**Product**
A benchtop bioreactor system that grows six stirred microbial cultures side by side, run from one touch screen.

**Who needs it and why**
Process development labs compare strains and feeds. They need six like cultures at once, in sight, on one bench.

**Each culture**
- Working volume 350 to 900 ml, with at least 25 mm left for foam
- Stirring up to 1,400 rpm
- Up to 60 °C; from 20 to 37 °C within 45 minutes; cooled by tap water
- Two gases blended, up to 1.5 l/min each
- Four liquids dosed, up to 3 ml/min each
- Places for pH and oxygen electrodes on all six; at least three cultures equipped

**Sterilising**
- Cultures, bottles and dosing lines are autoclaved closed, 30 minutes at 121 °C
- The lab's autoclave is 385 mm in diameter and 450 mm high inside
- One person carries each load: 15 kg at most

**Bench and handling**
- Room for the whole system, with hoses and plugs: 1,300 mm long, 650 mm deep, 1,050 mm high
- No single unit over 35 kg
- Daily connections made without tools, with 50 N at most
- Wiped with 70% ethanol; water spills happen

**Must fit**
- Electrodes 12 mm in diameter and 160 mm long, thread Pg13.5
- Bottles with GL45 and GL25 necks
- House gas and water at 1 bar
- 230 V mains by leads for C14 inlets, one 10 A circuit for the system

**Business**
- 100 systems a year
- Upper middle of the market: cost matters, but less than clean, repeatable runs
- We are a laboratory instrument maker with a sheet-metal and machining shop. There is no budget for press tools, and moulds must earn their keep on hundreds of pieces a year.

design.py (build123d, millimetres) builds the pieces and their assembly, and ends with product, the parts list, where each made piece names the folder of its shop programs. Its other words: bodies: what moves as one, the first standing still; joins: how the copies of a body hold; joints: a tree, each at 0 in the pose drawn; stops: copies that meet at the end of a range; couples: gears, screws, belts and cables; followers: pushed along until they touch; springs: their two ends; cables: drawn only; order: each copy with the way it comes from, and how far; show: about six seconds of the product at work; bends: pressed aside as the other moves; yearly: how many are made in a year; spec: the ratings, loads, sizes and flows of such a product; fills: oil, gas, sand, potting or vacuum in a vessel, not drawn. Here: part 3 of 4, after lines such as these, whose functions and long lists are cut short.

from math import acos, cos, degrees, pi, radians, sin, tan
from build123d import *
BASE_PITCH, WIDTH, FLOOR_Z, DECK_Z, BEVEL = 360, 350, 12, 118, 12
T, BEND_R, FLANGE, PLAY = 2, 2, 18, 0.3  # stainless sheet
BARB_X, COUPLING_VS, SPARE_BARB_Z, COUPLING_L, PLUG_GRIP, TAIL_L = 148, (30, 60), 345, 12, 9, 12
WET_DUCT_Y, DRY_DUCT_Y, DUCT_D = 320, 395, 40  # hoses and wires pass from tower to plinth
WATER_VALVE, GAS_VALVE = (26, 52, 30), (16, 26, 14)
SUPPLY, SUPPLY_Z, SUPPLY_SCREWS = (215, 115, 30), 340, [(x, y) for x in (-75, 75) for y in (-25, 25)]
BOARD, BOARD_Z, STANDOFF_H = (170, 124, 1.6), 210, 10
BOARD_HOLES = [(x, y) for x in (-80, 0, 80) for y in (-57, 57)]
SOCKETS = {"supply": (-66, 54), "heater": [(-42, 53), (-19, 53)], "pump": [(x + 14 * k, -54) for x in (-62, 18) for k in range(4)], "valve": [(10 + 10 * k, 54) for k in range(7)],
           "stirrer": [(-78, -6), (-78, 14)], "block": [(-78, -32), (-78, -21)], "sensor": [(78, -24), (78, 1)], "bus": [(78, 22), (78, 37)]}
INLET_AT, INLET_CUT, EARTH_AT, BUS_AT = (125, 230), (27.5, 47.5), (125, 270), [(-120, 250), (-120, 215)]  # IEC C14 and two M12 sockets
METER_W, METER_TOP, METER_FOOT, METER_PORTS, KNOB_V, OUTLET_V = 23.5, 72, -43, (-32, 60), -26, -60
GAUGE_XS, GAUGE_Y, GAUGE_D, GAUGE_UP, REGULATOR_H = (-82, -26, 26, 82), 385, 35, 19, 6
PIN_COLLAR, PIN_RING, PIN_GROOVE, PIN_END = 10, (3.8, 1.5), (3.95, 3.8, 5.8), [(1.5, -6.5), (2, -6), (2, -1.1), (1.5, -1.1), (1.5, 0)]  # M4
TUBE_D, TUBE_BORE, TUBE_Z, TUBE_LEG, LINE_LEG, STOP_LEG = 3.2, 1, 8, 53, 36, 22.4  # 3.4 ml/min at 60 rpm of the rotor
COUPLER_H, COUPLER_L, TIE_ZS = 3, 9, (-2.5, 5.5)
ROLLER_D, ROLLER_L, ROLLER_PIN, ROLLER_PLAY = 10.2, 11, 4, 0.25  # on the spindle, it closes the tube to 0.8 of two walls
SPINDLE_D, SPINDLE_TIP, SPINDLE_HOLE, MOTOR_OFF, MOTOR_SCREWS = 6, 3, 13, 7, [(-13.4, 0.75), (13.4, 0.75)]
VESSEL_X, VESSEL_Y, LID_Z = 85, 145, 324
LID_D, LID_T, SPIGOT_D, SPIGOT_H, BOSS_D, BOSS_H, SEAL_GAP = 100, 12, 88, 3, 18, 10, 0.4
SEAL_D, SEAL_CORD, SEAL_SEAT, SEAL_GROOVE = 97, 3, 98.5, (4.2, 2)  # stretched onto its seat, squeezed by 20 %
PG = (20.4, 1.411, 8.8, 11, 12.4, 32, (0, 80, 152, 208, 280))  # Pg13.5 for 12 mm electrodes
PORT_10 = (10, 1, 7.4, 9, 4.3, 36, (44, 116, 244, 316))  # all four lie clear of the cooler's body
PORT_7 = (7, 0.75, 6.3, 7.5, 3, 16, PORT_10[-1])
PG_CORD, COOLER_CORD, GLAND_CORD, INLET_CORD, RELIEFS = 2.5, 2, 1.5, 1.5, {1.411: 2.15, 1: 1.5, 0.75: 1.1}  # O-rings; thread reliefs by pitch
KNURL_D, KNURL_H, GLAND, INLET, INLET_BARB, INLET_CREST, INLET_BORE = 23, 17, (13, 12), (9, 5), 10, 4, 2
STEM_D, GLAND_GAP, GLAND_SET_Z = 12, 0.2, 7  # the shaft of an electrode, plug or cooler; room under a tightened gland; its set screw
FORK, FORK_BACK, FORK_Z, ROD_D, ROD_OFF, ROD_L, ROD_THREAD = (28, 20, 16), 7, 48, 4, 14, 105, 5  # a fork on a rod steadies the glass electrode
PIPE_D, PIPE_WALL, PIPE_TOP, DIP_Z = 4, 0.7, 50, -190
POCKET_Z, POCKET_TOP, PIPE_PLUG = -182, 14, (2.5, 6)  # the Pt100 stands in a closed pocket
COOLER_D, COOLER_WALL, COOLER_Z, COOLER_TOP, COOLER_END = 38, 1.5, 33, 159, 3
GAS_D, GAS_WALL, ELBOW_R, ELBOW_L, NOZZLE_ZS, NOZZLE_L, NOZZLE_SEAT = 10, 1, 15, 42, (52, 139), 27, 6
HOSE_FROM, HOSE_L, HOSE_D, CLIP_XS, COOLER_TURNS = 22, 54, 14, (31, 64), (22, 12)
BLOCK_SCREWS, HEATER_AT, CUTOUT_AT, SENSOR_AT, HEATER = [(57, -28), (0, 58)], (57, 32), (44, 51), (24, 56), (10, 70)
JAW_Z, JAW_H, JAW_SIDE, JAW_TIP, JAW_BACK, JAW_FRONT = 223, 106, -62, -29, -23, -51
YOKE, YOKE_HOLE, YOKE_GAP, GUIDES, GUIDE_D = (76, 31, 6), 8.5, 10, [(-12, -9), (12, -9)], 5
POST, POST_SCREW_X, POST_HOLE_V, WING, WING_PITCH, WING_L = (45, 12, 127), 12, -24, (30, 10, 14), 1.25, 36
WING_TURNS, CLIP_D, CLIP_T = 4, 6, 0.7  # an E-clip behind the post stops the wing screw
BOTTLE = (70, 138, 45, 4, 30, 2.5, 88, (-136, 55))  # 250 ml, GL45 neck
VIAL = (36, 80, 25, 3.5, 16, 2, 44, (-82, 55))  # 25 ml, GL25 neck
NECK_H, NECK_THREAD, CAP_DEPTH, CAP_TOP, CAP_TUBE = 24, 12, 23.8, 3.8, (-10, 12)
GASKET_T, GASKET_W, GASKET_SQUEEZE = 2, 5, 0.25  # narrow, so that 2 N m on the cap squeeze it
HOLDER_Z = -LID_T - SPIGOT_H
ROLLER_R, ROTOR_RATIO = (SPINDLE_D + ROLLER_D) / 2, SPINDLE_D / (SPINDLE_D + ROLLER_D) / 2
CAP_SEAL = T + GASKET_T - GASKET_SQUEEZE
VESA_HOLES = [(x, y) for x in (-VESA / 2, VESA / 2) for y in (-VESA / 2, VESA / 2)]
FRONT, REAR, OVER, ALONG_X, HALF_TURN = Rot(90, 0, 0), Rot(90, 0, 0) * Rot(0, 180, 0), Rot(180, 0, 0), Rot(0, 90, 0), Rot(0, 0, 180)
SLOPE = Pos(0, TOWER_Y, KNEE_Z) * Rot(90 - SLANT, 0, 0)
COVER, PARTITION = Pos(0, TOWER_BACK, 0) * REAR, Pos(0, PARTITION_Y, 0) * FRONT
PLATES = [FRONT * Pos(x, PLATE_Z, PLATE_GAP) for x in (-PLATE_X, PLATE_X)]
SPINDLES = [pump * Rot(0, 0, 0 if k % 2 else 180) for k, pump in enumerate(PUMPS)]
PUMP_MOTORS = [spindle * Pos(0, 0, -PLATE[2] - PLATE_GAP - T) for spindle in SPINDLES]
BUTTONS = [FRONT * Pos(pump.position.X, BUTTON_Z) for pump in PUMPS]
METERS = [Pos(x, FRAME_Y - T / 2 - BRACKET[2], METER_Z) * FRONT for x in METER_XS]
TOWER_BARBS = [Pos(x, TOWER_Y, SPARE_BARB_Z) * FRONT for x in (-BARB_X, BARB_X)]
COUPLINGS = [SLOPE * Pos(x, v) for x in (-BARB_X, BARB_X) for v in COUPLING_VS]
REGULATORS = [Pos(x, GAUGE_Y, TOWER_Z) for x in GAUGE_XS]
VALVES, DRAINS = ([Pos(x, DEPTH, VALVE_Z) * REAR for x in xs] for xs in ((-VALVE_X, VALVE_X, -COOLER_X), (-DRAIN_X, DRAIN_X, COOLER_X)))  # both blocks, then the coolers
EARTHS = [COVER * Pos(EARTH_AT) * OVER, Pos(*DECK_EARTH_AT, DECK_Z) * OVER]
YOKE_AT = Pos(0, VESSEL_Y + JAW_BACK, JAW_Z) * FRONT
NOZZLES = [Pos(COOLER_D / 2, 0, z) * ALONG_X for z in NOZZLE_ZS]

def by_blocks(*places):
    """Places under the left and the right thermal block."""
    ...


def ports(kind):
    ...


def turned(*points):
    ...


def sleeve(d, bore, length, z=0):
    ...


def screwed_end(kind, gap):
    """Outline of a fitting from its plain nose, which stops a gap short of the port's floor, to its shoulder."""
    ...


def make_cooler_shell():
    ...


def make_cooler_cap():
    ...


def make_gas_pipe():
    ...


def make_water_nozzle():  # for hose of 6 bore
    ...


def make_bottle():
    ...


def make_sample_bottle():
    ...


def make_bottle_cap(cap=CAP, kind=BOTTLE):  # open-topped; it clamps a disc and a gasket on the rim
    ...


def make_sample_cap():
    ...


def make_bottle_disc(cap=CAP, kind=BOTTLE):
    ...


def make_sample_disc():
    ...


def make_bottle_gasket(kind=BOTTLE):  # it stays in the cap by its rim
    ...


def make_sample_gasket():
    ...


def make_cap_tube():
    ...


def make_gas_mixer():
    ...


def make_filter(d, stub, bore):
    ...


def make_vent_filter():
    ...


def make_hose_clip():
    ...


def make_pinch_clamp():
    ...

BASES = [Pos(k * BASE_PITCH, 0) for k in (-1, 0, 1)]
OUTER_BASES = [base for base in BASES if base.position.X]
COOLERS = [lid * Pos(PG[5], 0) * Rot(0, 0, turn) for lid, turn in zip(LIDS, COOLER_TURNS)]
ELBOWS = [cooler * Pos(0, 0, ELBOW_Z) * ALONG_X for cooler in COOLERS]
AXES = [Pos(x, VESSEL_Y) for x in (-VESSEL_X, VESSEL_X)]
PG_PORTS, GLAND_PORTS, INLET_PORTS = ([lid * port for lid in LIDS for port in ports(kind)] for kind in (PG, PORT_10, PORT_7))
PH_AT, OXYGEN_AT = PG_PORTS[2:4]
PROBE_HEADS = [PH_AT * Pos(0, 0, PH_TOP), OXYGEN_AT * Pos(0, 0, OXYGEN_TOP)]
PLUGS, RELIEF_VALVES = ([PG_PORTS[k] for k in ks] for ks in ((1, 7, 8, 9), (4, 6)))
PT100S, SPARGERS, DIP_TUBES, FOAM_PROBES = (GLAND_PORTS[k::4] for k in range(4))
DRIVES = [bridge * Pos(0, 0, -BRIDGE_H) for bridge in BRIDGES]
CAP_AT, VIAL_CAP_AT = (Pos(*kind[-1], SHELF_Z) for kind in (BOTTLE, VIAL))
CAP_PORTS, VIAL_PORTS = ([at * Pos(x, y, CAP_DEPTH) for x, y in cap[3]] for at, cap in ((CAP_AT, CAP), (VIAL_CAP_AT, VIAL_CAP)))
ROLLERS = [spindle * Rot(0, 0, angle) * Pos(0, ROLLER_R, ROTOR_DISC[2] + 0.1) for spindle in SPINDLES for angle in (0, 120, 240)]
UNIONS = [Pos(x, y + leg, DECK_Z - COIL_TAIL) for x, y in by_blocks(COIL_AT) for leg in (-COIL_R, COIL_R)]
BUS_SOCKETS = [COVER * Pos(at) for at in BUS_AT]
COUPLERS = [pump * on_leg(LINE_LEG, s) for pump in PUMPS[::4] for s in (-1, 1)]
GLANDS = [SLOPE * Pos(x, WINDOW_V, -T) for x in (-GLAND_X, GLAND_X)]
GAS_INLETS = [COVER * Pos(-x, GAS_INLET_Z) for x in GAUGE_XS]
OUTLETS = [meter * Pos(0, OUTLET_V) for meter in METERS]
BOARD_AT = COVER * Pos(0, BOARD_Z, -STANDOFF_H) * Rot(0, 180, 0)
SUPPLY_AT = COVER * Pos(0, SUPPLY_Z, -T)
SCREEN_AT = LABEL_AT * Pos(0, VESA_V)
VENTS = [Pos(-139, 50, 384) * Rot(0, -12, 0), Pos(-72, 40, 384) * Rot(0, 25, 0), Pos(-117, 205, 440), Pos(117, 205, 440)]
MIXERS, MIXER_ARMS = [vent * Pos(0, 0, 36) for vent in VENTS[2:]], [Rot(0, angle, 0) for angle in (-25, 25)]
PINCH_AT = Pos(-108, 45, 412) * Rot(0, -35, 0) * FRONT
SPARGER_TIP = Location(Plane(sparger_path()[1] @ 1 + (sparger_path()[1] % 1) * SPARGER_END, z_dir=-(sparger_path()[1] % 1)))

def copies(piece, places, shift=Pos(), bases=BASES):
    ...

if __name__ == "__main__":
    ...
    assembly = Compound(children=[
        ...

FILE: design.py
        *copies(make_cooler_shell(), COOLERS),  # Cooler shell
        *copies(make_cooler_cap(), COOLERS, Pos(0, 0, COOLER_TOP)),  # Cooler cap
        *copies(make_gas_pipe(), COOLERS),  # Gas pipe
        *copies(make_water_nozzle(), [cooler * nozzle for cooler in COOLERS for nozzle in NOZZLES]),  # Water nozzle
        *copies(sleeve(HOSE_D, GAS_D - 0.4, HOSE_L), ELBOWS, Pos(0, 0, HOSE_FROM)),  # Exit hose
        *copies(make_hose_clip(), [elbow * Pos(0, 0, x) for elbow in ELBOWS for x in CLIP_XS]),  # Hose clip
        *copies(make_filter(44, GAS_D, 5), ELBOWS, Pos(0, 0, HOSE_FROM + HOSE_L + 7)),  # Exit filter
        *copies(make_bottle(), [CAP_AT], Pos(0, 0, CAP_DEPTH - CAP_SEAL)),  # Bottle
        *copies(make_bottle_cap(), [CAP_AT]),  # Bottle cap
        *copies(make_bottle_disc(), [CAP_AT], Pos(0, 0, CAP_DEPTH)),  # Bottle disc
        *copies(make_bottle_gasket(), [CAP_AT], Pos(0, 0, CAP_DEPTH - T - GASKET_T)),  # Bottle gasket
        *copies(make_cap_tube(), CAP_PORTS + VIAL_PORTS),  # Cap tube
        *copies(turned((2, 0), (6, 0), (6, 7), (7, 7), (7, 14), (2, 14)), CAP_PORTS[:2], Pos(0, 0, CAP_TOP + 0.2)),  # Cap fitting
        *copies(make_sample_bottle(), [VIAL_CAP_AT], Pos(0, 0, CAP_DEPTH - CAP_SEAL)),  # Sample bottle
        *copies(make_sample_cap(), [VIAL_CAP_AT]),  # Sample cap
        *copies(make_sample_disc(), [VIAL_CAP_AT], Pos(0, 0, CAP_DEPTH)),  # Sample disc
        *copies(make_sample_gasket(), [VIAL_CAP_AT], Pos(0, 0, CAP_DEPTH - T - GASKET_T)),  # Sample gasket
        *copies(make_vent_filter(), VENTS),  # Vent filter
        *copies(make_gas_mixer(), MIXERS),  # Gas mixer
        *copies(make_pinch_clamp(), [PINCH_AT]),  # Pinch clamp
    ])


# ---- Product
def some(name, unit, count=1):
    """The copies of a piece that belong to one base, vessel, plate or pump."""
    return [f"{name}-{unit * count + k + 1}" for k in range(count)]


def one(name, unit):
    return f"{name}-{unit + 1}"


def barb_nuts(b, places):
    every_place = TOWER_BARBS + DRAINS + OUTLETS
    return [some("Barb nut", b, len(every_place))[every_place.index(place)] for place in places]


def thread(male, d, pitch, start, end, at=Pos()):
    return {"male": male, "d": d, "pitch": pitch, "from": (at * Pos(0, 0, start)).position, "to": (at * Pos(0, 0, end)).position}


def screws_in(kind):
    return [thread(True, *kind[:2], -RELIEFS[kind[1]], screwed_end(kind, 0)[1][1])]


def made(name, material="stainless steel 304", finish="stainless steel", **more):
    return {name: {"folder": name.lower().replace(" ", "_"), "material": material, "finish": finish, **more}}


def bought(name, what, material, finish, grams, *threads, **more):
    return {name: {"bought": what, "material": material, "finish": finish, "grams": grams, **({"threads": threads} if threads else {}), **more}}


def standard(size, *names, material="stainless steel 316", finish="stainless steel"):
    return {name: {"bought": size, "material": material, "finish": finish} for name in names}


def o_ring(bore, cord, name):
    return standard(f"ORING {bore:g}x{cord:g}", name, material="rubber EPDM", finish="black rubber")


WET, STEEL, BLACK, WHITE, GLASS_3 = "stainless steel 316L", "stainless steel", "black plastic", "white plastic", "borosilicate glass 3.3"
ANODISED = "aluminium 6063-T6", "black anodised aluminium"
FINE_8 = thread(True, 8, 0.75, 0, -6)
PIECES = [
    *map(made, ("Deck", "Plinth side", "Floor", "Tower", "Tower side", "Sensor panel", "Partition", "Back cover", "Hoop", "Rail", "Label plate", "Screen plate",
                "Meter bracket", "Motor bridge", "Yoke", "Carrier tray", "Carrier shelf", "Grip", "Pillar", "Post backing", "Shoe backing", "Yoke stop")),
    made("Control board", "FR4", "green plastic"), made("Frame shoe", *ANODISED), made("Left block", *ANODISED), made("Right block", *ANODISED), made("Jaw", *ANODISED),
    made("Left block cover", "silicone", "black rubber"), made("Right block cover", "silicone", "black rubber"),
    made("Probe fork", ANODISED[0], "aluminium"), made("Guide rod", WET, threads=[thread(True, ROD_D, 0.7, -ROD_THREAD, 0)]),
    made("Cooling coil"), made("Clamp half", finish="chrome"), made("Yoke spring"),
    made("Clamp post", threads=[thread(False, 8, WING_PITCH, 0, -POST[1], Pos(0, -POST[1] / 2, JAW_Z - DECK_Z) * FRONT)]),
    made("Wing screw", "brass C360", "chrome", threads=[thread(True, 8, WING_PITCH, -2, -WING_L)]),
    made("Plate pin", "stainless steel 303", threads=[thread(True, 4, 0.7, -1.1, -6.5)]),
    made("Pump plate", "PC", "clear"), made("Pump housing", "PVDF", WHITE), made("Pump rotor", "PVDF", WHITE), made("Roller", "PEEK", WHITE),
    made("Vessel", GLASS_3, "clear"), *(made(name, "silicone", "#d5d8de rubber") for name in ("Seat ring", "Cushion", "Bottle gasket", "Sample gasket")),
    made("Baffle", WET, flexible=True),
    *(made(name, WET) for name in ("Stirrer shaft", "Thrust collar", "Bearing spacer", "Impeller", "Magnet cup", "Sparger", "Dip tube", "Sensor pocket", "Bottle disc", "Sample disc", "Cap tube")),
    *(made(name, WET, "chrome") for name in ("Cooler foot", "Cooler shell", "Cooler cap", "Gas pipe", "Water nozzle")),
    made("Lid", WET, "chrome", threads=[thread(True, BOSS_D, 1, HOLDER_Z - 2, HOLDER_Z - BOSS_H)]
         + [thread(False, *kind[:2], 0, -kind[2], at) for kind in (PG, PORT_10, PORT_7) for at in ports(kind)]),
    made("Bearing holder", WET, threads=[thread(False, BOSS_D, 1, 0, -BOSS_H - 1)]),
    made("Port plug", WET, threads=screws_in(PG)), made("Cooler nut", WET, threads=screws_in(PG)),
    made("Tube gland", WET, threads=screws_in(PORT_10)), made("Inlet", WET, threads=screws_in(PORT_7)),
    *(made(name, GLASS_3, "clear", threads=[thread(True, *kind[2:4], 0, -NECK_THREAD)]) for name, kind in (("Bottle", BOTTLE), ("Sample bottle", VIAL))),
    *(made(name, "PP medical", colour, threads=[thread(False, *kind[2:4], CAP_DEPTH - CAP_SEAL - NECK_THREAD, CAP_DEPTH - CAP_SEAL)])
      for name, colour, kind in (("Bottle cap", "#5c9e3a plastic", BOTTLE), ("Sample cap", "#d8303c plastic", VIAL))),
    standard("ISO7380 M4x8", "Floor screw", "Panel screw", "Cover screw", "Screen screw", "Bracket screw", "Pillar screw"),
    standard("CLINCH M4", "Floor nut", "Panel nut", "Cover nut", "Bracket nut", material="stainless steel 17-4PH"), standard("CLINCH M5", "Foot nut", material="stainless steel 17-4PH"),
    standard("ISO7380 M4x16", "Shoe screw"), standard("ISO7380 M5x16", "Post screw"),
    standard("ISO7380 M4x5", "Supply screw"), standard("ISO7380 M4x12", "Jaw screw", "Drive screw"), standard("ISO7380 M5x10", "Block screw"),
    standard("ISO7380 M3x6", "Board screw"), standard("ISO7380 M3x5", "Motor screw"), standard("ISO4762 M5x30", "Clamp screw"),
    standard("ISO4026 M4x5", "Shoe set screw"), standard("ISO4026 M3x4", "Impeller screw", "Cup screw", "Gland screw", "Fork screw"), standard("ISO4032 M4", "Earth nut", "Pin nut"),
    standard("ISO4035 M8x0.75", "Valve nut", "Meter nut", "Barb nut"), standard("ISO4035 M6x0.75", "Button nut"), standard("STANDOFF M3x10", "Standoff"),
    standard("ISO2338 5x30", "Guide pin"), standard("ISO2338 2.5x6", "Sparger plug", "Pocket plug"), standard("ISO2338 6x40", "Park pin"), standard("DIN6799 6", "Wing clip"),
    standard("STUD M4x16", "Earth stud", material="stainless steel 17-4PH"), standard("ISO4035 M12x1", "Coupling nut"),
    standard("BEARING 688", "Bearing outer ring", "Bearing inner ring", material="zirconia ceramic", finish=WHITE),  # all ceramic and open: it runs wet or dry, with no grease
    bought("Bracket washer", "thick washer DIN 7349 M4, 12 x 1.6", "stainless steel 304", STEEL, 1.2),
    o_ring(SEAL_D, SEAL_CORD, "Lid seal"), o_ring(STEM_D, PG_CORD, "Port seal"), o_ring(PIPE_D - 0.2, GLAND_CORD, "Gland seal"),
    o_ring(STEM_D - 0.5, COOLER_CORD, "Cooler seal"), o_ring(3, INLET_CORD, "Inlet seal"), o_ring(*PIN_RING, "Pin ring"),
    bought("Earth washer", "toothed lock washer DIN 6798 A 4.3", "stainless steel 304", STEEL, 0.2),
    bought("Drive nut", "lock nut M4 with nylon insert, ISO 10511", "stainless steel 316", STEEL, 1, thread(False, 4, 0.7, 0, 5)),
    bought("Duct grommet", "open grommet for a hole of 40 in 2 mm sheet", "rubber", "black rubber", 10),
    bought("Jaw pad", "self-adhesive silicone sponge strip, 5 thick", "foam", "black rubber", 2),
    bought("Fork buffer", "push-in silicone buffer 5 x 4, for a hole of 3, autoclavable", "silicone", "#d5d8de rubber", 0.1),
    bought("Block liner", "self-adhesive heat-conducting silicone pad, 2 thick, 3 W/m K, soft, with a slip face", "silicone", "black rubber", 90),
    bought("Foot", "rubber foot 52 x 12 with M5 stud", "rubber", "black rubber", 30, thread(True, 5, 0.8, 0, 6)),
    bought("Cable gland", "cable gland M12, nylon", "PA6", BLACK, 4, thread(True, 12, 1.5, 0, -8)),
    bought("Gland nut", "gland lock nut M12 x 1.5", "PA6", BLACK, 1, thread(False, 12, 1.5, 0, 4)),
    bought("Probe gland", "cable gland M20, nylon, with an insert for six leads", "PA6", BLACK, 9, thread(True, 20, 1.5, 0, -8)),
    bought("Probe gland nut", "gland lock nut M20 x 1.5", "PA6", BLACK, 2, thread(False, 20, 1.5, 0, 5)),
    *(bought(name, "M12 panel socket with lock nut, 4 poles, 4 A", "brass", "nickel", *more) for name, more in (
        ("Bus socket", (20, thread(True, 16, 1.5, 0, -15), thread(False, 12, 1, 4, -5))), ("Bus nut", (3, thread(False, 16, 1.5, 0, 3))))),
    bought("Bus plug", "M12 cable plug, 4 poles, 4 A", "PA6", BLACK, 20, thread(True, 12, 1, 4, -5)),
    *(bought(name, "quick coupling DN 4, self-closing on both sides, bulkhead M12 x 1, hose 6", "stainless steel 316", STEEL, *more) for name, more in (
        ("Water coupling", (30, thread(True, 12, 1, 0, -10))), ("Coupling plug", (5,)))),
    bought("Coil union", "compression union, tube 6 to hose barb 6", "stainless steel 316", STEEL, 12),
    *(bought(name, "bulkhead hose barb M8 x 0.75, hose 6", "stainless steel 316", STEEL, 9, FINE_8) for name in ("Tower barb", "Drain barb")),
    bought("Gas outlet", "bulkhead hose barb M8 x 0.75, hose 4", "stainless steel 316", STEEL, 8, FINE_8),
    bought("Power supply", "fan-cooled mains supply unit, 230 V to 24 V, 350 W", "aluminium", "aluminium", 760, *(thread(False, 4, 0.7, 0, -5, Pos(at)) for at in SUPPLY_SCREWS)),
    bought("Mains inlet", "IEC C14 mains socket with fuse and switch, 10 A, snap-in", "PA6", BLACK, 28),
    bought("Water valve", "water solenoid valve 2/2, closed at rest, 24 V 4 W, bulkhead", "brass", BLACK, 110, thread(True, 8, 0.75, -T, 7)),
    bought("Gas valve", "gas solenoid valve 2/2, closed at rest, 24 V 1 W, bulkhead", "brass", BLACK, 30, thread(True, 8, 0.75, -T, 7)),
    *(bought(name, "touch panel PC 12 inch, VESA 75, 24 V 20 W", *more) for name, more in (
        ("Screen case", ("aluminium", "aluminium", 2200, *(thread(False, 4, 0.7, 0, 8, Pos(x, y)) for x, y in VESA_HOLES))),
        ("Screen glass", ("glass", "#0c0e0e plastic", 150)), ("Display", ("PET", "#f2f4f6 plastic", 450)))),
    *(bought(name, "variable-area flow meter 0.1 to 2 l/min with needle valve", *more) for name, more in (
        ("Flow meter", ("aluminium", BLACK, 70, *(thread(True, 8, 0.75, 0, -8, Pos(0, v)) for v in METER_PORTS))),
        ("Meter glass", ("glass", "#dfe3e8 plastic", 25)), ("Needle knob", ("aluminium", BLACK, 8)))),
    bought("Regulator", "miniature gas pressure regulator, preset 0.5 bar, panel mount", "brass", "#7d7566 paint", 90, thread(True, 20, 1.5, 0, -14), thread(False, 9.73, 0.907, REGULATOR_H, -4)),
    bought("Regulator nut", "panel nut M20 x 1.5", "brass", "brass", 9, thread(False, 20, 1.5, 0, 5)),
    *(bought(name, "pressure gauge 35, 0 to 1 bar, G1/8 below", *more) for name, more in (
        ("Gauge", ("steel", "#55595c paint", 50, thread(True, 9.73, 0.907, 0, -8))), ("Gauge dial", ("aluminium", "#dde1e4 paint", 1.5)), ("Gauge pointer", ("aluminium", "black paint", 0.2)))),
    bought("Pump motor", "gear motor 37 mm, 24 V, 325 rpm, 0.1 N m, round shaft with tapered nose", "steel", "zinc steel", 163, *(thread(False, 3, 0.5, 0, -4, Pos(at)) for at in MOTOR_SCREWS)),
    bought("Pump spindle", "gear motor 37 mm, 24 V, 325 rpm, 0.1 N m, round shaft with tapered nose", "steel", "steel", 7),
    bought("Prime button", "piezo push button M6, momentary, 24 V 0.5 A", "stainless steel 316", STEEL, 2, thread(True, 6, 0.75, 0, -6)),
    *(bought(name, "peristaltic pump tube 1.0 x 3.2 with two collars, autoclavable", "silicone", "#ecd9a8 rubber", 1, tube=TUBE_D) for name in ("Acid tube", "Pump tube")),
    *(bought(name, "brushless motor with driver, 24 V 30 W, 0.15 N m, 2000 rpm", "steel", finish, grams) for name, finish, grams in (("Stirrer motor", "black paint", 420), ("Drive shaft", "steel", 15))),
    bought("Heater", "cartridge heater 10 x 70, 24 V 100 W", "stainless steel 304", STEEL, 30),
    bought("Thermal cut-out", "bimetal thermostat 100 C with thermal fuse, opens when hot, 10 A, M4 stud", "brass", BLACK, 6, thread(True, 4, 0.7, 0, 6)),
    bought("Block sensor", "NTC temperature sensor 10k, M4 stud", "brass", "brass", 3, thread(True, 4, 0.7, 0, 6)),
    bought("Relief valve", "sanitary relief valve Pg13.5, opens at 0.15 bar, autoclavable", WET, STEEL, 60, *screws_in(PG)),
    bought("Ring magnet", "SmCo ring magnet 50 x 20 x 8, four poles, sealed in 316L", WET, STEEL, 108),
    *(bought(name, "pH electrode 12 x 160, Pg13.5, Modbus, plug head", *more) for name, more in (("pH probe", ("glass", "#dfe6f2 plastic", 60, *screws_in(PG))), ("pH head", ("PPSU", "#e0414b plastic", 20)))),
    bought("Oxygen probe", "optical oxygen sensor 12 x 160, Pg13.5, Modbus, plug head", WET, STEEL, 150, *screws_in(PG)),
    bought("Temperature probe", "Pt100 sensor 2.5 x 190", WET, STEEL, 10), bought("Foam probe", "insulated foam sensor 4 x 45 with 2 mm socket", WET, STEEL, 5),
    bought("Foam plug", "banana plug 2 mm", "PA6", "#d8303c plastic", 1), bought("Gas mixer", "Y connector with non-return valve, hose 4, autoclavable", "PP", WHITE, 3),
    bought("Probe plug", "cable plug for an electrode's plug head", "PA6", BLACK, 8),
    bought("Exit hose", "silicone pressure hose 9.6 x 14", "silicone", "#e5423c rubber", 5),
    bought("Hose clip", "mini hose clip 13 to 15", "stainless steel 304", STEEL, 6),
    bought("Exit filter", "sterile vent filter 44, 0.2 um PTFE", "PP", WHITE, 12), bought("Vent filter", "sterile vent filter 28, 0.2 um PTFE", "PP", WHITE, 3),
    bought("Cap fitting", "push-in union, tube 4 to hose 5, autoclavable", "PP", "#2c4466 plastic", 2),
    bought("Coupler", "barbed hose coupler 1 to 3", "PVDF", WHITE, 0.3), bought("Cable tie", "cable tie 2.5 wide", "PA6", BLACK, 0.1),
    bought("Pinch clamp", "hose pinch clamp", "PP", WHITE, 3),
]
X, Y, Z = Vector(1, 0, 0), Vector(0, 1, 0), Vector(0, 0, 1)
LIFT, PLATE_PULL, BOTTLE_PULL, PLUG_TURNS = 163, 25, 75, 4.9
bodies = {"frame": []}
joints, joins, stops, bends, couples, followers, springs, cables, fills, order = ([] for _ in range(10))


def way(place):
    return Plane(place).z_dir


def joint(name, kind, on, copies, place, **more):
    bodies[name] = copies
    joints.append({"name": name, "type": kind, "on": on, "moves": name, "at": place.position, "axis": way(place), **more})


def join(kind, first, *others):
    joins.extend([first, other, kind] for other in others)


def put(copies, direction=None, travel=30, **more):
    copies = [copies] if isinstance(copies, str) else copies
    return {"put": copies, **({"from": direction, "travel": travel} if direction else {}), **more}


def unit(name, steps, direction=None, travel=30, **more):
    """Builds a group aside, then puts it in."""
    return [{"group": name, "steps": steps}, put("@" + name, direction, travel, **more)]


def pump_plate(k, base):
    """A plate with four heads; each round spindle slides in between three rollers, at any angle, and drives them by friction."""
    pumps, plate, name = range(4 * k, 4 * k + 4), one("Pump plate", k), f"plate {k + 1}"
    housings, tubes = some("Pump housing", k, 4), [one("Acid tube", k), *some("Pump tube", k, 3)]
    couplers, ties = some("Coupler", k, 2), some("Cable tie", k, 4)
    joint(name, "slide", "frame", [plate, *housings, *tubes, *couplers, *ties], base * PLATES[k % 2], range=[0, PLATE_PULL], comes_out=True, holds_by=[one("Pin ring", 2 * k), plate])
    stops.append({"joint": name, "at": 0, "between": [plate, one("Plate pin", 2 * k)]})
    join("snap", plate, *housings)
    join("press", tubes[0], *couplers)  # the tube is pushed over a barb
    join("tie", tubes[0], *ties[::2])
    for coupler, tie in zip(couplers, ties[1::2]):
        join("tie", coupler, tie)  # it ties the hose on the coupler
    for p, housing, tube in zip(pumps, housings, tubes):
        joint(f"pump {p + 1}", "hinge", "frame", [one("Pump spindle", p)], base * SPINDLES[p % 8])
        joint(f"rotor {p + 1}", "hinge", name, [one("Pump rotor", p), *some("Roller", p, 3)[1:]], base * SPINDLES[p % 8])
        joint(f"roller {p + 1}", "hinge", f"rotor {p + 1}", [one("Roller", 3 * p)], base * ROLLERS[3 * p % 24])  # the other two spin like this one
        rolling = {"drive": f"pump {p + 1}", "between": [one("Roller", 3 * p), one("Pump spindle", p)], "friction": True, "planet": True}
        couples.append({"follows": f"rotor {p + 1}", "ratio": ROTOR_RATIO, **rolling})
        couples.append({"follows": f"roller {p + 1}", "ratio": (ROTOR_RATIO - 1) * SPINDLE_D / ROLLER_D, **rolling})
        join("clamp", tube, housing)
    # The tubes are laid half a turn round the rollers
    return unit(name, [put(plate), put(some("Pump rotor", k, 4), -Y), put(some("Roller", k, 12), -Y), put(tubes, in_place="wound"), put(housings, -Y),
                       *(put(coupler, way(place), 8) for coupler, place in zip(couplers, COUPLERS)), put(ties, in_place="tied")], -Y)


def stirrer_drive(v, base):
    turning = [one("Drive shaft", v), one("Magnet cup", 2 * v + 1), one("Ring magnet", 2 * v + 1), one("Cup screw", 2 * v + 1)]
    joint(f"drive {v + 1}", "hinge", "frame", turning, base * AXES[v % 2])
    join("glue", *turning[1:3])
    return [*unit(f"drive {v + 1}", [put([one("Stirrer motor", v), turning[0]]), put(turning[1], Z), put(turning[2], Z), put(turning[3], X)], -Z, 110),
            put(some("Drive screw", v, 2), -Z, 100), *(put(nut, path=[7 * Z, 18 * out, -110 * Z]) for nut, out in zip(some("Drive nut", v, 2), (-X, X)))]


def thermal_block(v):
    block, coil, liner, unions = one(("Left block", "Right block")[v % 2], v // 2), one("Cooling coil", v), one("Block liner", v), some("Coil union", v, 2)
    cover = one(("Left block cover", "Right block cover")[v % 2], v // 2)
    join("glue", block, coil, liner, cover)  # heat-conducting epoxy, the liner's own adhesive, and silicone adhesive for the cover
    join("glue", block, one("Deck", v // 2))  # bedded in silicone sealant, which keeps spills and condensate out of the plinth
    join("crimp", coil, *unions)  # by their cutting rings
    steps = [put(block), put([coil, liner], Z, 200), put([one(name, v) for name in ("Heater", "Thermal cut-out", "Block sensor")], -Z, 90), put(cover, Z, 200)]
    return [*unit(f"block {v + 1}", steps, Z, 400), put(unions, -Z, 110)]

def vessel_clamp(b, base):
    """The wing screw draws the yoke to its stop, where the jaws' pads press both vessels into the blocks; a spring opens them."""
    yoke, wing, post, stop, at = one("Yoke", b), one("Wing screw", b), one("Clamp post", b), one("Yoke stop", b), base * YOKE_AT
    jaws, pads = some("Jaw", b, 2), some("Jaw pad", b, 2)
    joint(f"wing {b + 1}", "screw", "frame", [wing, one("Wing clip", b)], at, pitch=WING_PITCH, range=[0, 360 * WING_TURNS])
    stops.append({"joint": f"wing {b + 1}", "at": 360 * WING_TURNS, "between": [one("Wing clip", b), post]})
    joint(f"yoke {b + 1}", "slide", "frame", [yoke, stop, *some("Guide pin", b, 2), *jaws, *pads, *some("Jaw screw", b, 4)], at, range=[0, WING_PITCH * WING_TURNS])
    followers.append({"joint": f"yoke {b + 1}", "between": [yoke, wing], "toward": 1})
    stops.append({"joint": f"yoke {b + 1}", "at": 0, "between": [stop, post]})
    springs.append({"copy": one("Yoke spring", b), "from": ["frame", (at * Pos(0, 0, -YOKE[2] - YOKE_GAP)).position], "to": [f"yoke {b + 1}", (at * Pos(0, 0, -YOKE[2])).position]})
    join("press", yoke, *some("Guide pin", b, 2))
    join("weld", yoke, stop)
    for jaw, pad in zip(jaws, pads):
        join("glue", jaw, pad)
    steps = [put(yoke), put(stop, Y), put(some("Guide pin", b, 2), -Y, 40), put(jaws, -Y), put(some("Jaw screw", b, 4), Y), put(pads[0], -X), put(pads[1], X)]
    return [put(one("Yoke spring", b), -Y, 150), *unit(f"yoke {b + 1}", steps, -Y, 150), put(wing, -Y, 150), put(one("Wing clip", b), Z, 300)]


def cooler(v, base):
    foot, shell, cap, pipe, hose = (one(name, v) for name in ("Cooler foot", "Cooler shell", "Cooler cap", "Gas pipe", "Exit hose"))
    nozzles, clips, vent, out = some("Water nozzle", v, 2), some("Hose clip", v, 2), one("Exit filter", v), way(ELBOWS[v % 2])
    join("braze", shell, foot, cap, *nozzles)
    join("braze", pipe, foot, cap)
    join("press", foot, one("Cooler seal", v))  # the nut wedges the O-ring against the stem
    join("press", hose, pipe, vent)  # pushed on
    join("clamp", hose, *clips)
    steps = [*unit(f"cooler {v + 1}", [put(foot), put(shell, Z), put(cap, Z), put(pipe, Z, 140), put(nozzles, out)], Z, 60),
             put(hose, out), put(clips[0], out, 60), put(clips[1], out), put(vent, out)]
    return [foot, shell, cap, pipe, hose, vent, *nozzles, *clips], steps


def stirrer(v, base):
    """The shaft hangs in two ball bearings under the lid; the upper one takes the magnets' pull."""
    shaft, collar, cup, magnet = one("Stirrer shaft", v), one("Thrust collar", v), one("Magnet cup", 2 * v), one("Ring magnet", 2 * v)
    holder, spacer, impellers, screws = one("Bearing holder", v), one("Bearing spacer", v), some("Impeller", v, 2), some("Impeller screw", v, 2)
    inner, outer, out = some("Bearing inner ring", v, 2), some("Bearing outer ring", v, 2), X if v % 2 else -X
    joint(f"stirrer {v + 1}", "hinge", f"carrier {v // 2 + 1}", [shaft, collar, cup, magnet, one("Cup screw", 2 * v), *inner, *impellers, *screws], base * AXES[v % 2])
    # The magnets couple through glass and deck, with no teeth, and slip if the stirrer jams
    couples.append({"follows": f"stirrer {v + 1}", "drive": f"drive {v + 1}", "ratio": 1, "between": [magnet, one("Ring magnet", 2 * v + 1)]})
    join("press", shaft, *inner)
    join("press", holder, *outer)
    join("weld", shaft, collar)  # in the chamfer on top, dressed flush
    join("weld", cup, magnet)  # laser seams round the rim and the bore of the magnet's can shut the joint behind it
    spindle = [put(shaft), put(collar, Z), put([outer[0], inner[0]], -Z, 170), put(spacer, -Z, 170), put([outer[1], inner[1]], -Z, 170)]
    steps = [*unit(f"bearing {v + 1}", [put(holder), *unit(f"shaft {v + 1}", spindle, Z, 190)], -Z), put(impellers[1], -Z, 110), put(impellers[0], -Z, 60), put(screws, out, 70)]
    return [holder, spacer, *outer], steps, [*unit(f"rotor cup {v + 1}", [put(cup), put(magnet, -Z)], -Z), put(one("Cup screw", 2 * v), out, 70)]


def vessel(v, base):
    """The lid is fitted out, lowered into the glass and clamped."""
    b, lid, out = v // 2, one("Lid", v), X if v % 2 else -X
    tubes = [one(name, v) for name in ("Sensor pocket", "Sparger", "Dip tube", "Foam probe")]
    seals, glands, set_screws, plugs = some("Gland seal", v, 4), some("Tube gland", v, 4), some("Gland screw", v, 4), some("Port plug", b, 4)
    ring_seals = [*some("Port seal", v, 4), *some("Inlet seal", v, 4), *seals, one("Cooler seal", v)]
    fittings = [*glands, *some("Inlet", v, 4), one("Cooler nut", v)]
    closers = [one("Relief valve", v), *(plugs[1:] if v % 2 else [plugs[0], one("pH probe", b), one("Oxygen probe", b), one("pH head", b)])]
    glass, baffles, halves = one("Vessel", v), some("Baffle", v, 2), some("Clamp half", v, 2)
    join("press", glass, one("Seat ring", v), one("Cushion", v))  # stretched on
    join("press", lid, one("Lid seal", v))  # stretched onto its seat
    for tube, seal in zip(tubes, seals):
        join("press", tube, seal)  # the gland wedges the O-ring against the tube
    join("weld", tubes[0], one("Pocket plug", v))
    join("weld", tubes[1], one("Sparger plug", v))
    join("clamp", glass, *baffles)  # their bands spring outward against the glass
    join("rests", one("Seat ring", v), one("Carrier shelf", b))
    fills.append({"in": glass, "of": "water", "litres": 0.7})
    (cooler_copies, cooler_steps), (bearing_copies, shaft_steps, cup_steps) = cooler(v, base), stirrer(v, base)
    fitted = [put(lid), put(one("Lid seal", v), -Z), put(ring_seals, Z), put(fittings, Z), *shaft_steps,
              *unit(f"sparger {v + 1}", [put(tubes[1]), put(one("Sparger plug", v), -way(SPARGERS[v % 2] * SPARGER_TIP), 8)], -Z, 260), *cup_steps,
              *unit(f"pocket {v + 1}", [put(tubes[0]), put(one("Pocket plug", v), -Z)], Z, 260), put(tubes[2:], Z, 260),
              *(put(screw, way(port * ALONG_X)) for screw, port in zip(set_screws, GLAND_PORTS[4 * (v % 2):]))]
    steps = [put(glass), put(one("Cushion", v), -Z, 200), put(one("Seat ring", v), -Z, 200), put(baffles[0], Z, 200), put(baffles[1], Z, 200),
             *unit(f"lid {v + 1}", fitted, Z, 220), put(halves[0], Z.cross(out), 70), put(halves[1], out.cross(Z), 70),
             put(one("Clamp screw", 2 * v), Z.cross(out), 70), put(one("Clamp screw", 2 * v + 1), out.cross(Z), 70), *cooler_steps, put(closers, Z, 200)]
    holder = [one(name, b) for name in ("Probe fork", "Guide rod", "Fork screw") if v % 2 == 0]
    steps += [put(copy, direction, 120) for copy, direction in zip(holder, (way(PH_AT * ALONG_X), Z, way(PH_AT * ALONG_X)))]
    # The vessel also lifts out of the shelf, and its lid comes off once the clamp's screws are out
    bodies[f"carrier {b + 1}"] += [lid, glass, *bearing_copies, *tubes, *fittings, *set_screws, *ring_seals, *closers, *holder, *baffles, *halves, *cooler_copies,
                                   *some("Clamp screw", v, 2), *(one(name, v) for name in ("Lid seal", "Cushion", "Seat ring", "Sparger plug", "Pocket plug"))]
    return unit(f"vessel {v + 1}", steps, Z, 200)


def leads(b, base):
    """What is wired to the base pulls off the closed vessels before they go to the autoclave."""
    (left, right), foam_plugs, plugs = (some(name, b, 2) for name in ("Temperature probe", "Foam plug", "Probe plug"))
    # The left sensor and the four plugs pull off like this one
    joint(f"sensor {b + 1}", "slide", f"carrier {b + 1}", [right], base * PT100S[1], range=[0, POCKET_TOP - POCKET_Z], loose=True)
    bodies[f"carrier {b + 1}"] += [left, *foam_plugs, *plugs]
    join("rests", left, one("Sensor pocket", 2 * b))
    for plug, socket in zip(foam_plugs + plugs, [*some("Foam probe", b, 2), one("pH head", b), one("Oxygen probe", b)]):
        join("press", plug, socket)  # held by its spring contacts
    return [put([left, right], Z, POCKET_TOP - POCKET_Z), put(foam_plugs + plugs, Z, 10)]


def carrier(b, base):
    """Vessels and bottles hang in the shelf; the whole lifts off the deck."""
    name, tray, shelf, screws = f"carrier {b + 1}", one("Carrier tray", b), one("Carrier shelf", b), some("Pillar screw", b, 8)
    grips, pins, catches, tubes, unions = some("Grip", b, 2), some("Park pin", b, 2), some("Fork buffer", b, 8), some("Cap tube", b, 5), some("Cap fitting", b, 2)
    join("weld", shelf, *grips)
    join("weld", tray, *pins)
    join("press", shelf, *catches)  # their barbs spread under the sheet
    for tube, union in zip(tubes, unions):
        join("press", tube, union)  # the union's collet grips the tube
    joint(name, "slide", "frame", [tray, shelf, *screws, *grips, *pins, *catches, *some("Pillar", b, 4)], base, range=[0, LIFT], comes_out=True, lifts_off=True,
          after={f"wing {b + 1}": 360 * WING_TURNS})
    stops.append({"joint": name, "at": 0, "between": [tray, one("Deck", b)]})
    steps = [put(tray), put(pins + some("Pillar", b, 4), Z), put(screws[:4], -Z, 60), *unit(f"shelf {b + 1}", [put(shelf), put(grips, -Z)], Z), put(screws[4:] + catches, Z),
             *vessel(2 * b, base), *vessel(2 * b + 1, base)]
    for word, bottle, pipes, more, pair, place, kind in (("Bottle", "Bottle", tubes[:3], unions, catches[:2], CAP_AT, BOTTLE), ("Sample", "Sample bottle", tubes[3:], [], catches[4:6], VIAL_CAP_AT, VIAL)):
        (cap, disc, gasket), fork, neck = (one(f"{word} {piece}", b) for piece in ("cap", "disc", "gasket")), f"{word.lower()} cap {b + 1}", f"{bottle.lower()} {b + 1}"
        join("weld", disc, *pipes)
        join("press", cap, gasket)  # its rim is tucked in behind the thread
        joint(fork, "slide", name, [cap, disc, gasket, *pipes, *more], base * place * FRONT, range=[0, BOTTLE_PULL], comes_out=True, lifts_off=True, holds_by=[pair[0], cap])
        stops.append({"joint": fork, "at": 0, "between": [one(bottle, b), shelf]})
        bends.extend([catch, cap] for catch in pair)
        joint(neck, "screw", fork, [one(bottle, b)], base * place * OVER, pitch=kind[3], range=[0, round(360 * (CAP_DEPTH - CAP_SEAL + 1) / kind[3])],
              comes_out=True, after={fork: BOTTLE_PULL})
        closure = [put(disc), put(pipes, Z), put(cap, Z, 40), put(gasket, -Z), put(one(bottle, b), -Z)]
        steps += unit(neck, closure + [put(more, Z)] * bool(more), -Y, 90)
    plug = some("Port plug", b, 4)[2]  # for inoculating; every plug, gland and probe unscrews like this one
    bodies[name].remove(plug)
    joint(f"plug {b + 1}", "screw", name, [plug], base * PLUGS[2], pitch=PG[1], range=[0, 360 * (PLUG_TURNS + 2)], comes_out=True)
    hanging = [*some("Vent filter", b, 4), *some("Gas mixer", b, 2), one("Pinch clamp", b)]  # only their hoses carry them, and the clamp is left open
    bodies[name] += hanging
    return unit(name, steps + [put(hanging, Z, 120)], Z, LIFT) + leads(b, base)


def gas_frame(b, base):
    hoop, plate = one("Hoop", b), one("Label plate", OUTER_BASES.index(base)) if base in OUTER_BASES else "Screen plate-1"
    join("weld", hoop, plate, *some("Rail", b, 2))
    steps = [put(hoop), put(some("Rail", b, 2), -Y), put(plate, -Y)]
    for m, meter in enumerate(METERS, 4 * b):
        joint(f"needle {m + 1}", "hinge", "frame", [one("Needle knob", m)], base * meter * Pos(0, KNOB_V))  # a fine screw of ten turns
        join("press", one("Meter bracket", m), *some("Bracket nut", m, 2))
        steps += unit(f"meter {m + 1}", [put(one("Meter bracket", m)), put(some("Bracket nut", m, 2), path=[-6 * Y, 30 * X]),
                                         put([one(name, m) for name in ("Flow meter", "Meter glass", "Needle knob")], -Y),
                                         put(one("Gas outlet", m), -Y), put(some("Meter nut", m, 2) + barb_nuts(b, [OUTLETS[m % 4]]), Y, 40)], -Y)
    steps = [*unit(f"gas frame {b + 1}", steps + [put(some(name, b, 8), Y) for name in ("Bracket washer", "Bracket screw")], Z, 60), put(one("Shoe set screw", 2 * b), -Y), put(one("Shoe set screw", 2 * b + 1), Y)]
    return steps if base in OUTER_BASES else steps + [put(["Screen case-1", "Screen glass-1", "Display-1"], -Y), put(some("Screen screw", 0, 4), Y)]


def earthing(k, sheet, inward):
    """A stud that is pressed into the sheet, so nothing outside can slacken it, with two nuts for the leads."""
    join("press", sheet, one("Earth stud", k))
    return [put(one("Earth stud", k), -inward), *(put(one(name, n), inward, 110) for n in (2 * k, 2 * k + 1) for name in ("Earth washer", "Earth nut"))]


def wall(k, sheet, inward, *steps):
    """Partition or back cover: it slides in between the tower's sides, and four screws hold it."""
    nuts, screws = some("Cover nut", k, 4), some("Cover screw", k, 4)
    join("press", sheet, *nuts)
    steps = [put(sheet), put(nuts[:2], path=[6 * X, 30 * inward]), put(nuts[2:], path=[-6 * X, 30 * inward]), *steps]
    return [*unit(f"wall {k + 1}", steps, Y, 90), put(screws[:2], -X), put(screws[2:], X)]


def back_cover(b):
    cover, standoffs = one("Back cover", b), some("Standoff", b, len(BOARD_HOLES))
    join("press", cover, *standoffs)
    join("snap", cover, one("Mains inlet", b))
    return wall(2 * b, cover, -Y, put(standoffs, Y), *earthing(2 * b, cover, -Y),
                put([one("Power supply", b), one("Control board", b), *some("Gas valve", b, 4)], -Y), put(some("Board screw", b, len(standoffs)), -Y),
                put([one("Mains inlet", b), *some("Supply screw", b, 4), *some("Valve nut", b, 7)[3:], *some("Bus socket", b, 2)], Y, 40), put(some("Bus nut", b, 2), -Y, 40))


def base_unit(b, base):
    deck, tower, sides, walls, vessels = one("Deck", b), one("Tower", b), some("Plinth side", b, 2), some("Tower side", b, 2), (2 * b, 2 * b + 1)
    join("weld", deck, tower, *sides, *walls, *some("Motor bridge", b, 2), one("Post backing", b))  # TIG seams; the bridges are spot welded
    join("weld", tower, *walls, *some("Shoe backing", b, 2))
    join("press", deck, *some("Duct grommet", b, 2))  # the groove takes the sheet's edge
    panel, floor = one("Sensor panel", b), one("Floor", b)
    for sheet, nuts in ((sides[0], some("Floor nut", 2 * b, 2)), (sides[1], some("Floor nut", 2 * b + 1, 2)), (panel, some("Panel nut", b, 2)), (floor, some("Foot nut", b, 4))):
        join("press", sheet, *nuts)
    for g in range(4 * b, 4 * b + 4):  # inside the bought gauge, whose pointer turns with the pressure
        join("glue", one("Gauge dial", g), one("Gauge", g))
        join("press", one("Gauge dial", g), one("Gauge pointer", g))
    pair = [one(name, 4 * b + 1) for name in ("Coupling plug", "Water coupling")]  # the other three part like this one
    joint(f"coupling {b + 1}", "slide", "frame", pair[:1], base * COUPLINGS[1], range=[0, COUPLING_L], comes_out=True, holds_by=pair)
    stops.append({"joint": f"coupling {b + 1}", "at": 0, "between": pair})
    slope, couplings = way(SLOPE), some("Water coupling", b, 4) + some("Coupling plug", b, 4)
    steps = [put(deck), *earthing(2 * b + 1, deck, -Z), put([*some("Motor bridge", b, 2), one("Post backing", b)], -Z, 110)]
    for k, side, out in zip(vessels, sides, (-X, X)):
        steps += unit(f"side {k + 1}", [put(side), put(some("Floor nut", k, 2), Z, 110)], out)
    steps += [put(tower, Z), put(some("Shoe backing", b, 2), path=[-10 * Z, 160 * Y]), put(walls[0], -X), put(walls[1], X), put(one("Duct grommet", 2 * b), path=[20 * Z, 160 * Y]),
             *unit(f"panel {b + 1}", [put(panel), put(some("Panel nut", b, 2), -slope, 60)], path=[-30 * slope, 200 * Y]),
             put([*some("Panel screw", b, 2), one("Probe gland", b), one("Cable gland", b), *couplings], slope, 60),
             put([one("Probe gland nut", b), one("Gland nut", b), *some("Coupling nut", b, 4)], path=[-30 * slope, 200 * Y]),
             put(some("Tower barb", b, 2), -Y, 60), put(barb_nuts(b, TOWER_BARBS), Y, 200), put(some("Frame shoe", b, 2), Z, 50), put(some("Shoe screw", b, 4), path=[-60 * Z, 150 * Y]),
             *wall(2 * b + 1, one("Partition", b), Y), put(one("Duct grommet", 2 * b + 1), path=[20 * Z, 120 * Y]),
             put(some("Regulator", b, 4), Z, 50), put(some("Regulator nut", b, 4), path=[-60 * Z, 150 * Y]),
             put([copy for name in ("Gauge", "Gauge dial", "Gauge pointer") for copy in some(name, b, 4)], Z),
             put(some("Plate pin", b, 4) + some("Prime button", b, 8), -Y), put(some("Pin nut", b, 4) + some("Button nut", b, 8), path=[20 * Y, -100 * Z]),
             put(some("Pin ring", b, 4), -Y)]
    for k, inward in zip(vessels, (X, -X)):
        steps += [put(some("Pump motor", k, 4) + some("Pump spindle", k, 4), path=[28 * Y, 12 * inward, -90 * Z]), *stirrer_drive(k, base), *thermal_block(k)]
        for pin, ring in zip(some("Plate pin", k, 2), some("Pin ring", k, 2)):
            join("press", pin, ring)  # stretched into its groove
    steps += [put(some("Motor screw", b, 16), -Y), put(one("Clamp post", b), Z, 400), put(some("Block screw", b, 4) + some("Post screw", b, 2), -Z, 120), *vessel_clamp(b, base),
              put(some("Water valve", b, 3), path=[-30 * Y, -110 * Z]), put(some("Valve nut", b, 7)[:3] + some("Drain barb", b, 3), Y, 40),
              put(barb_nuts(b, DRAINS), path=[-30 * Y, -110 * Z]),
              *unit(f"floor {b + 1}", [put(floor), put(some("Foot nut", b, 4), Z)], -Z), put(some("Floor screw", b, 4) + some("Foot", b, 4), -Z), *back_cover(b), *gas_frame(b, base),
              *carrier(b, base), *pump_plate(2 * b, base), *pump_plate(2 * b + 1, base), put(some("Bus plug", b, 2)[:1 if base == BASES[-1] else 2], Y)]
    return unit(f"base {b + 1}", steps, X if b else None, 150)


def at(place, x=0, y=0, z=0):
    return (place * Pos(x, y, z)).position


def cable(base, d, finish, start, *route):
    """A hose or lead from start to the last stop; its two ends are (body, point, way out)."""
    end, points = route[-1], [Vector(start[1]), *map(Vector, route[:-1]), Vector(route[-1][1])]
    through = [[start[0], points[0], start[2]], *([start[0], p, (c - a).normalized()] for a, p, c in zip(points, points[1:], points[2:])), [end[0], points[-1], -end[2]]]
    cables.append({"d": d, "finish": finish, "through": [[body, point + base.position, heading] for body, point, heading in through]})


def body_of(copy):
    return next((name for name, members in bodies.items() if copy in members), "frame")


def tip(body, place, z):
    return body, at(place, z=z), way(place) * (1 if z >= 0 else -1)


def hoses(b, base):
    # Each hose is tied or clipped on its barb; spare inlets, dip tubes and outlets are capped before use
    held, cap, vial = (f"{name} {b + 1}" for name in ("carrier", "bottle cap", "sample cap"))
    clear, cream, grey = "#e3e8ef rubber", "#e6e3cb rubber", "#7f8b96 rubber"
    left, right = ([tip(f"plate {2 * b + k + 1}", coupler, COUPLER_L) for coupler in COUPLERS[2 * k:][:2]] for k in (0, 1))
    inlets, draws = [tip(held, port, INLET[1] + INLET_BARB) for port in INLET_PORTS], [tip(cap, port, CAP_TOP + 14) for port in CAP_PORTS[:2]]
    for route in ((left[0], (-160, -8, 158), (-238, 4, 262), (-208, 20, 384), (-150, 74, 444), (-146, 72, 385), draws[0]),
                  (left[1], (-153, -14, 162), (-212, -4, 272), (-182, 14, 398), (-130, 76, 442), (-96, 110, 400), inlets[0]),
                  (right[0], (58, -6, 170), (96, 8, 280), (96, 70, 420), (52, 76, 455), (-60, 74, 410), (-112, 66, 384), draws[1]),
                  (right[1], (66, -6, 168), (106, 8, 280), (106, 76, 400), (88, 110, 442), (80, 126, 400), inlets[6]),
                  (tip(cap, CAP_PORTS[2], CAP_TUBE[1]), tip(held, VENTS[0], -10)),
                  *((tip(cap, port, CAP_TUBE[0]), (cap, at(CAP_AT, x, 0, -110), Z)) for port, x in zip(CAP_PORTS, (-3, 3))),
                  (tip(vial, VIAL_PORTS[1], CAP_TUBE[1]), tip(held, VENTS[1], -10)),
                  (tip(held, DIP_TUBES[0], PIPE_TOP), (-86, 140, 436), (-110, 80, 446), at(PINCH_AT, 0, 19), at(PINCH_AT), at(PINCH_AT, 0, -19), tip(vial, VIAL_PORTS[0], CAP_TUBE[1]))):
        cable(base, 5, clear, *route)
    valves, drains = [tip("frame", valve, -T - WATER_VALVE[2] - TAIL_L) for valve in VALVES], [tip("frame", drain, -17) for drain in DRAINS]
    tails = [tip("frame", coupling, -10 - TAIL_L) for coupling in COUPLINGS]
    for k, side in enumerate((-1, 1)):
        for outlet, arm in zip(OUTLETS[2 * k:], MIXER_ARMS):  # two gases mix on their way to each sparger
            cable(base, 5, clear, tip("frame", outlet, 17), (at(MIXERS[k] * arm, z=40).X, 235, 525), tip(held, MIXERS[k] * arm, 18))
        cable(base, 5, clear, tip(held, MIXERS[k], -18), tip(held, VENTS[2 + k], 9))
        cable(base, 5, clear, tip(held, VENTS[2 + k], -10), tip(held, SPARGERS[k], PIPE_TOP))
        for c, nozzle, reach in zip((2 * k, 2 * k + 1), NOZZLES, (196, 212)):
            plug, end = tip(body_of(one("Coupling plug", 4 * b + c)), COUPLINGS[c], COUPLING_L + PLUG_GRIP + TAIL_L), tip(held, COOLERS[k] * nozzle, NOZZLE_L)
            cable(base, 8, cream, plug, (side * reach, 190 + 14 * side, (end[1].Z + plug[1].Z) / 2), end)
        cable(base, 8, cream, valves[k], (side * 130, 260, 45), tip("frame", UNIONS[2 * k], -6 - TAIL_L))
        cable(base, 8, cream, tip("frame", UNIONS[2 * k + 1], -6 - TAIL_L), (side * 100, 280, 50), drains[k])
        duct = [(side * 7, WET_DUCT_Y - 6, z) for z in (140, 95)]
        cable(base, 8, cream, tails[3 * k], (side * 60, 330, 230), *duct, (side * 90, 365, 70), (valves[2], drains[2])[k])
    cable(base, 8, cream, tails[1], (0, 335, 390), tails[2])  # the third valve feeds both coolers in turn
    for k, (inlet, regulator, meter, outlet) in enumerate(zip(GAS_INLETS, REGULATORS, METERS, OUTLETS)):
        x = meter.position.X
        cable(base, 6, grey, tip("frame", inlet, -T - GAS_VALVE[2] - TAIL_L), ("frame", at(regulator, 0, 9, -20), Y))
        over = [(28, 352, 574), (-27, 350, 622)] if k == 1 else [(x + 12, 356, 522)]
        cable(base, 6, grey, ("frame", at(regulator, 0, 14, 3), Y), (108, 415 - 5 * k, 466), (112 + 4 * k, 375, 488), (88 + 4 * k, 360, 518), *over, tip("frame", meter * Pos(0, METER_PORTS[0]), -18))
        cable(base, 6, grey, tip("frame", meter * Pos(0, METER_PORTS[1]), -18), (x + 7, 342, 600), tip("frame", outlet, -17))


def wiring(b, base):
    held, black = f"carrier {b + 1}", "black rubber"

    def socket(place, shift=0):
        return tip("frame", BOARD_AT * Pos(place) * Pos(shift, 0), BOARD[2] + 7)

    def terminal(k):
        return "frame", at(SUPPLY_AT, SUPPLY[0] / 2 - 7, 10 * k - 30, -SUPPLY[2] / 2), -Y

    def below(start, x, *route, d=3, finish=black):
        cable(base, d, finish, start, (x / 16, DRY_DUCT_Y, 140), (x / 16, DRY_DUCT_Y, 95), *route)

    earth, second = (tip("frame", EARTHS[0], z) for z in (T + 1, T + 5))
    pins = [tip("frame", COVER * Pos(INLET_AT) * Pos(x, -14), -28) for x in (-7, 7, 0)]
    for colour, start, end in (("brown", pins[0], terminal(0)), ("blue", pins[1], terminal(1)), ("green", pins[2], earth), ("green", second, terminal(2)),
                               ("red", terminal(5), socket(SOCKETS["supply"], 2.5)), ("black", terminal(4), socket(SOCKETS["supply"], -2.5))):
        cable(base, 2.5, colour + " rubber", start, (start[1] + end[1]) / 2 - 28 * Y, end)
    below(second, 0, tip("frame", EARTHS[1], T + 1), d=2.5, finish="green rubber")
    for place, motor, button in zip(SOCKETS["pump"], PUMP_MOTORS, BUTTONS):
        x = motor.position.X
        for side in (-1, 1):
            below(socket(place, 1.25 * side - 2.5), x, (x, 240, 32), (x, 110, 32), tip("frame", motor * Pos(11 * side, -MOTOR_OFF), -63), d=2)
            below(socket(place, 1.25 * side + 2.5), x, (x, 240, 32), (x, 100, 40), (x + 3 * side, 80, 84), tip("frame", button * Pos(side, 0), -10), d=1.5)
    for place, valve in zip(SOCKETS["valve"], VALVES):
        below(socket(place), valve.position.X, tip("frame", valve * Pos(0, 28), -T - WATER_VALVE[2]))
    for place, valve in zip(SOCKETS["valve"][len(VALVES):], GAS_INLETS):
        cable(base, 3, black, socket(place), (valve.position.X + 14, 388, 340), tip("frame", valve * Pos(0, 14), -T - GAS_VALVE[2]))
    for k, side in enumerate((-1, 1)):
        heater, cut_out, sensor = (("frame", Vector(*by_blocks(place)[k], DECK_Z - z), -Z) for place, z in ((HEATER_AT, 8), (CUTOUT_AT, 14), (SENSOR_AT, 8)))
        for start, x, end in ((socket(SOCKETS["heater"][k], -2.5), 110, cut_out), (socket(SOCKETS["heater"][k], 2.5), 125, heater), (socket(SOCKETS["block"][k]), 95, sensor),
                              (socket(SOCKETS["stirrer"][k]), 70, ("frame", at(DRIVES[k], 0, 26, -30), Y))):
            below(start, side * x, (side * x, 240, 40), end)
        cable(base, 3, black, cut_out, (cut_out[1] + heater[1]) / 2 - 22 * Z, heater)
        for name, probe, z, way_in in (("Temperature probe", PT100S[k], 30, -1), ("Foam plug", FOAM_PROBES[k], 34, 1)):
            # The foam probe's current returns through the lid and the Pt100's screen
            below(socket(SOCKETS["sensor"][k]), side * 80, *[(side * 5, WET_DUCT_Y + 8, h) for h in (95, 140)], (side * 70, 345, 330), *[at(GLANDS[k], way_in, 0, h) for h in (-30, -8, 22)],
                  (side * 86, 205, 425), (side * 88, VESSEL_Y - side * way_in * 32, 408), at(probe, z=z + 25), tip(body_of(one(name, 2 * b + k)), probe, z), d=2.5)
        cable(base, 4, black, socket(SOCKETS["bus"][k]), tip("frame", BUS_SOCKETS[k], -15))
    gland, (ph, oxygen) = tip("frame", GLANDS[0], 22), (tip(held, head, 45) for head in PROBE_HEADS)
    cable(base, 6, "#5b6770 rubber", gland, (-86, 215, 490), (-80, 170, 553), (-62, 135, 510), ph)
    cable(base, 5, black, gland, (-76, 215, 480), (-68, 190, 540), oxygen)
    cable(base, 5, black, gland, (-58, 215, 470), (-44, 180, 540), (-46, 150, 470), (held, at(PROBE_HEADS[0], z=22) + 5 * X, Z))
    cable(base, 4, "#e2625a rubber", gland, (-66, 205, 490), (-24, 160, 554), (-42, 112, 450), (-50, 108, 380), (held, at(FOAM_PROBES[0], z=30) + 3 * X, X))
    bus_in, bus_out = (tip("frame", place, 50) for place in BUS_SOCKETS)  # the bus runs from the screen through all three bases
    if base == BASES[0]:
        cable(base, 5, black, bus_in, (300, 500, 400), (BASE_PITCH + 140, 440, 480), (BASE_PITCH + 140, 345, 560), (BASE_PITCH + 148, 350, 700), ("frame", at(SCREEN_AT, 150, -80) - base.position, Y))
    if base != BASES[-1]:
        cable(base, 5, black, bus_out, bus_out[1] + (BASE_PITCH / 2, 40, -30), ("frame", bus_in[1] + BASE_PITCH * X, Y))


join("glue", "Screen case-1", "Screen glass-1", "Display-1")  # inside the bought panel PC
for b, base in enumerate(BASES):
    order += base_unit(b, base)
    hoses(b, base)
    wiring(b, base)


def act(name, moved, grip, hold, place, by, curve, end=None):
    end = end or next(j for j in joints if j["name"] == moved)["range"][1]
    return {"act": name, "joint": moved, "from": 0, "to": end, "grip": grip, "hold": hold, "at": (BASES[0] * place).position, "by": by,
            "curve": [[share * end, force] for share, force in curve], "source": "worked"}


def every(name, value):
    return {j["name"]: value for j in joints if j["name"].startswith(name + " ")}


product = {
    "name": "Parallel benchtop bioreactor system", "yearly": 100,
    "pieces": {name: entry for group in PIECES for name, entry in group.items()},
    "bodies": bodies, "joins": joins, "joints": joints, "stops": stops, "bends": bends, "couples": couples, "followers": followers, "springs": springs,
    "cables": cables, "fills": fills, "order": order,
    "show": [{"move": every("needle", 180), "seconds": 1}, {"move": every("drive", 1800) | every("pump", 1980), "seconds": 5, "steady": True}],
    "spec": {
        "volts": 230, "watts": 1050, "rpm": 1600, "bar": 0.5, "range_c": [5, 121], "meets": ["water", "ethanol", "autoclave"], "hot": {copy: 100 for b in range(len(BASES)) for copy in some("Heater", b, 2)},
        "wetted": ["Vessel-1", "Lid-1", "Lid seal-1", "Stirrer shaft-1", "Impeller-1", "Bearing holder-1", "Bearing outer ring-1", "Sensor pocket-1", "Magnet cup-1", "Baffle-1", "Sparger-1", "Dip tube-1", "Bottle-1", "Bottle disc-1", "Bottle gasket-1", "Acid tube-1"],
        "mates": [["Lid-1", "PG13.5 port"], ["Lid-1", "electrode 12 hole"], ["Bottle-1", "GL45 neck"], ["Bottle cap-1", "GL45 cap"], ["Sample bottle-1", "GL25 neck"], ["Sample cap-1", "GL25 cap"]],
        "flows": [{"of": "air", "bar": 0.5, "in": at(BASES[0] * SPARGERS[0], z=PIPE_TOP - 2), "out": at(BASES[0] * ELBOWS[0], z=ELBOW_L - 2), "bore": 1},
                  {"of": "water", "bar": 1, "in": at(BASES[0] * COOLERS[0] * NOZZLES[0], z=NOZZLE_L - 2), "out": at(BASES[0] * COOLERS[0] * NOZZLES[1], z=NOZZLE_L - 2), "bore": 3}],
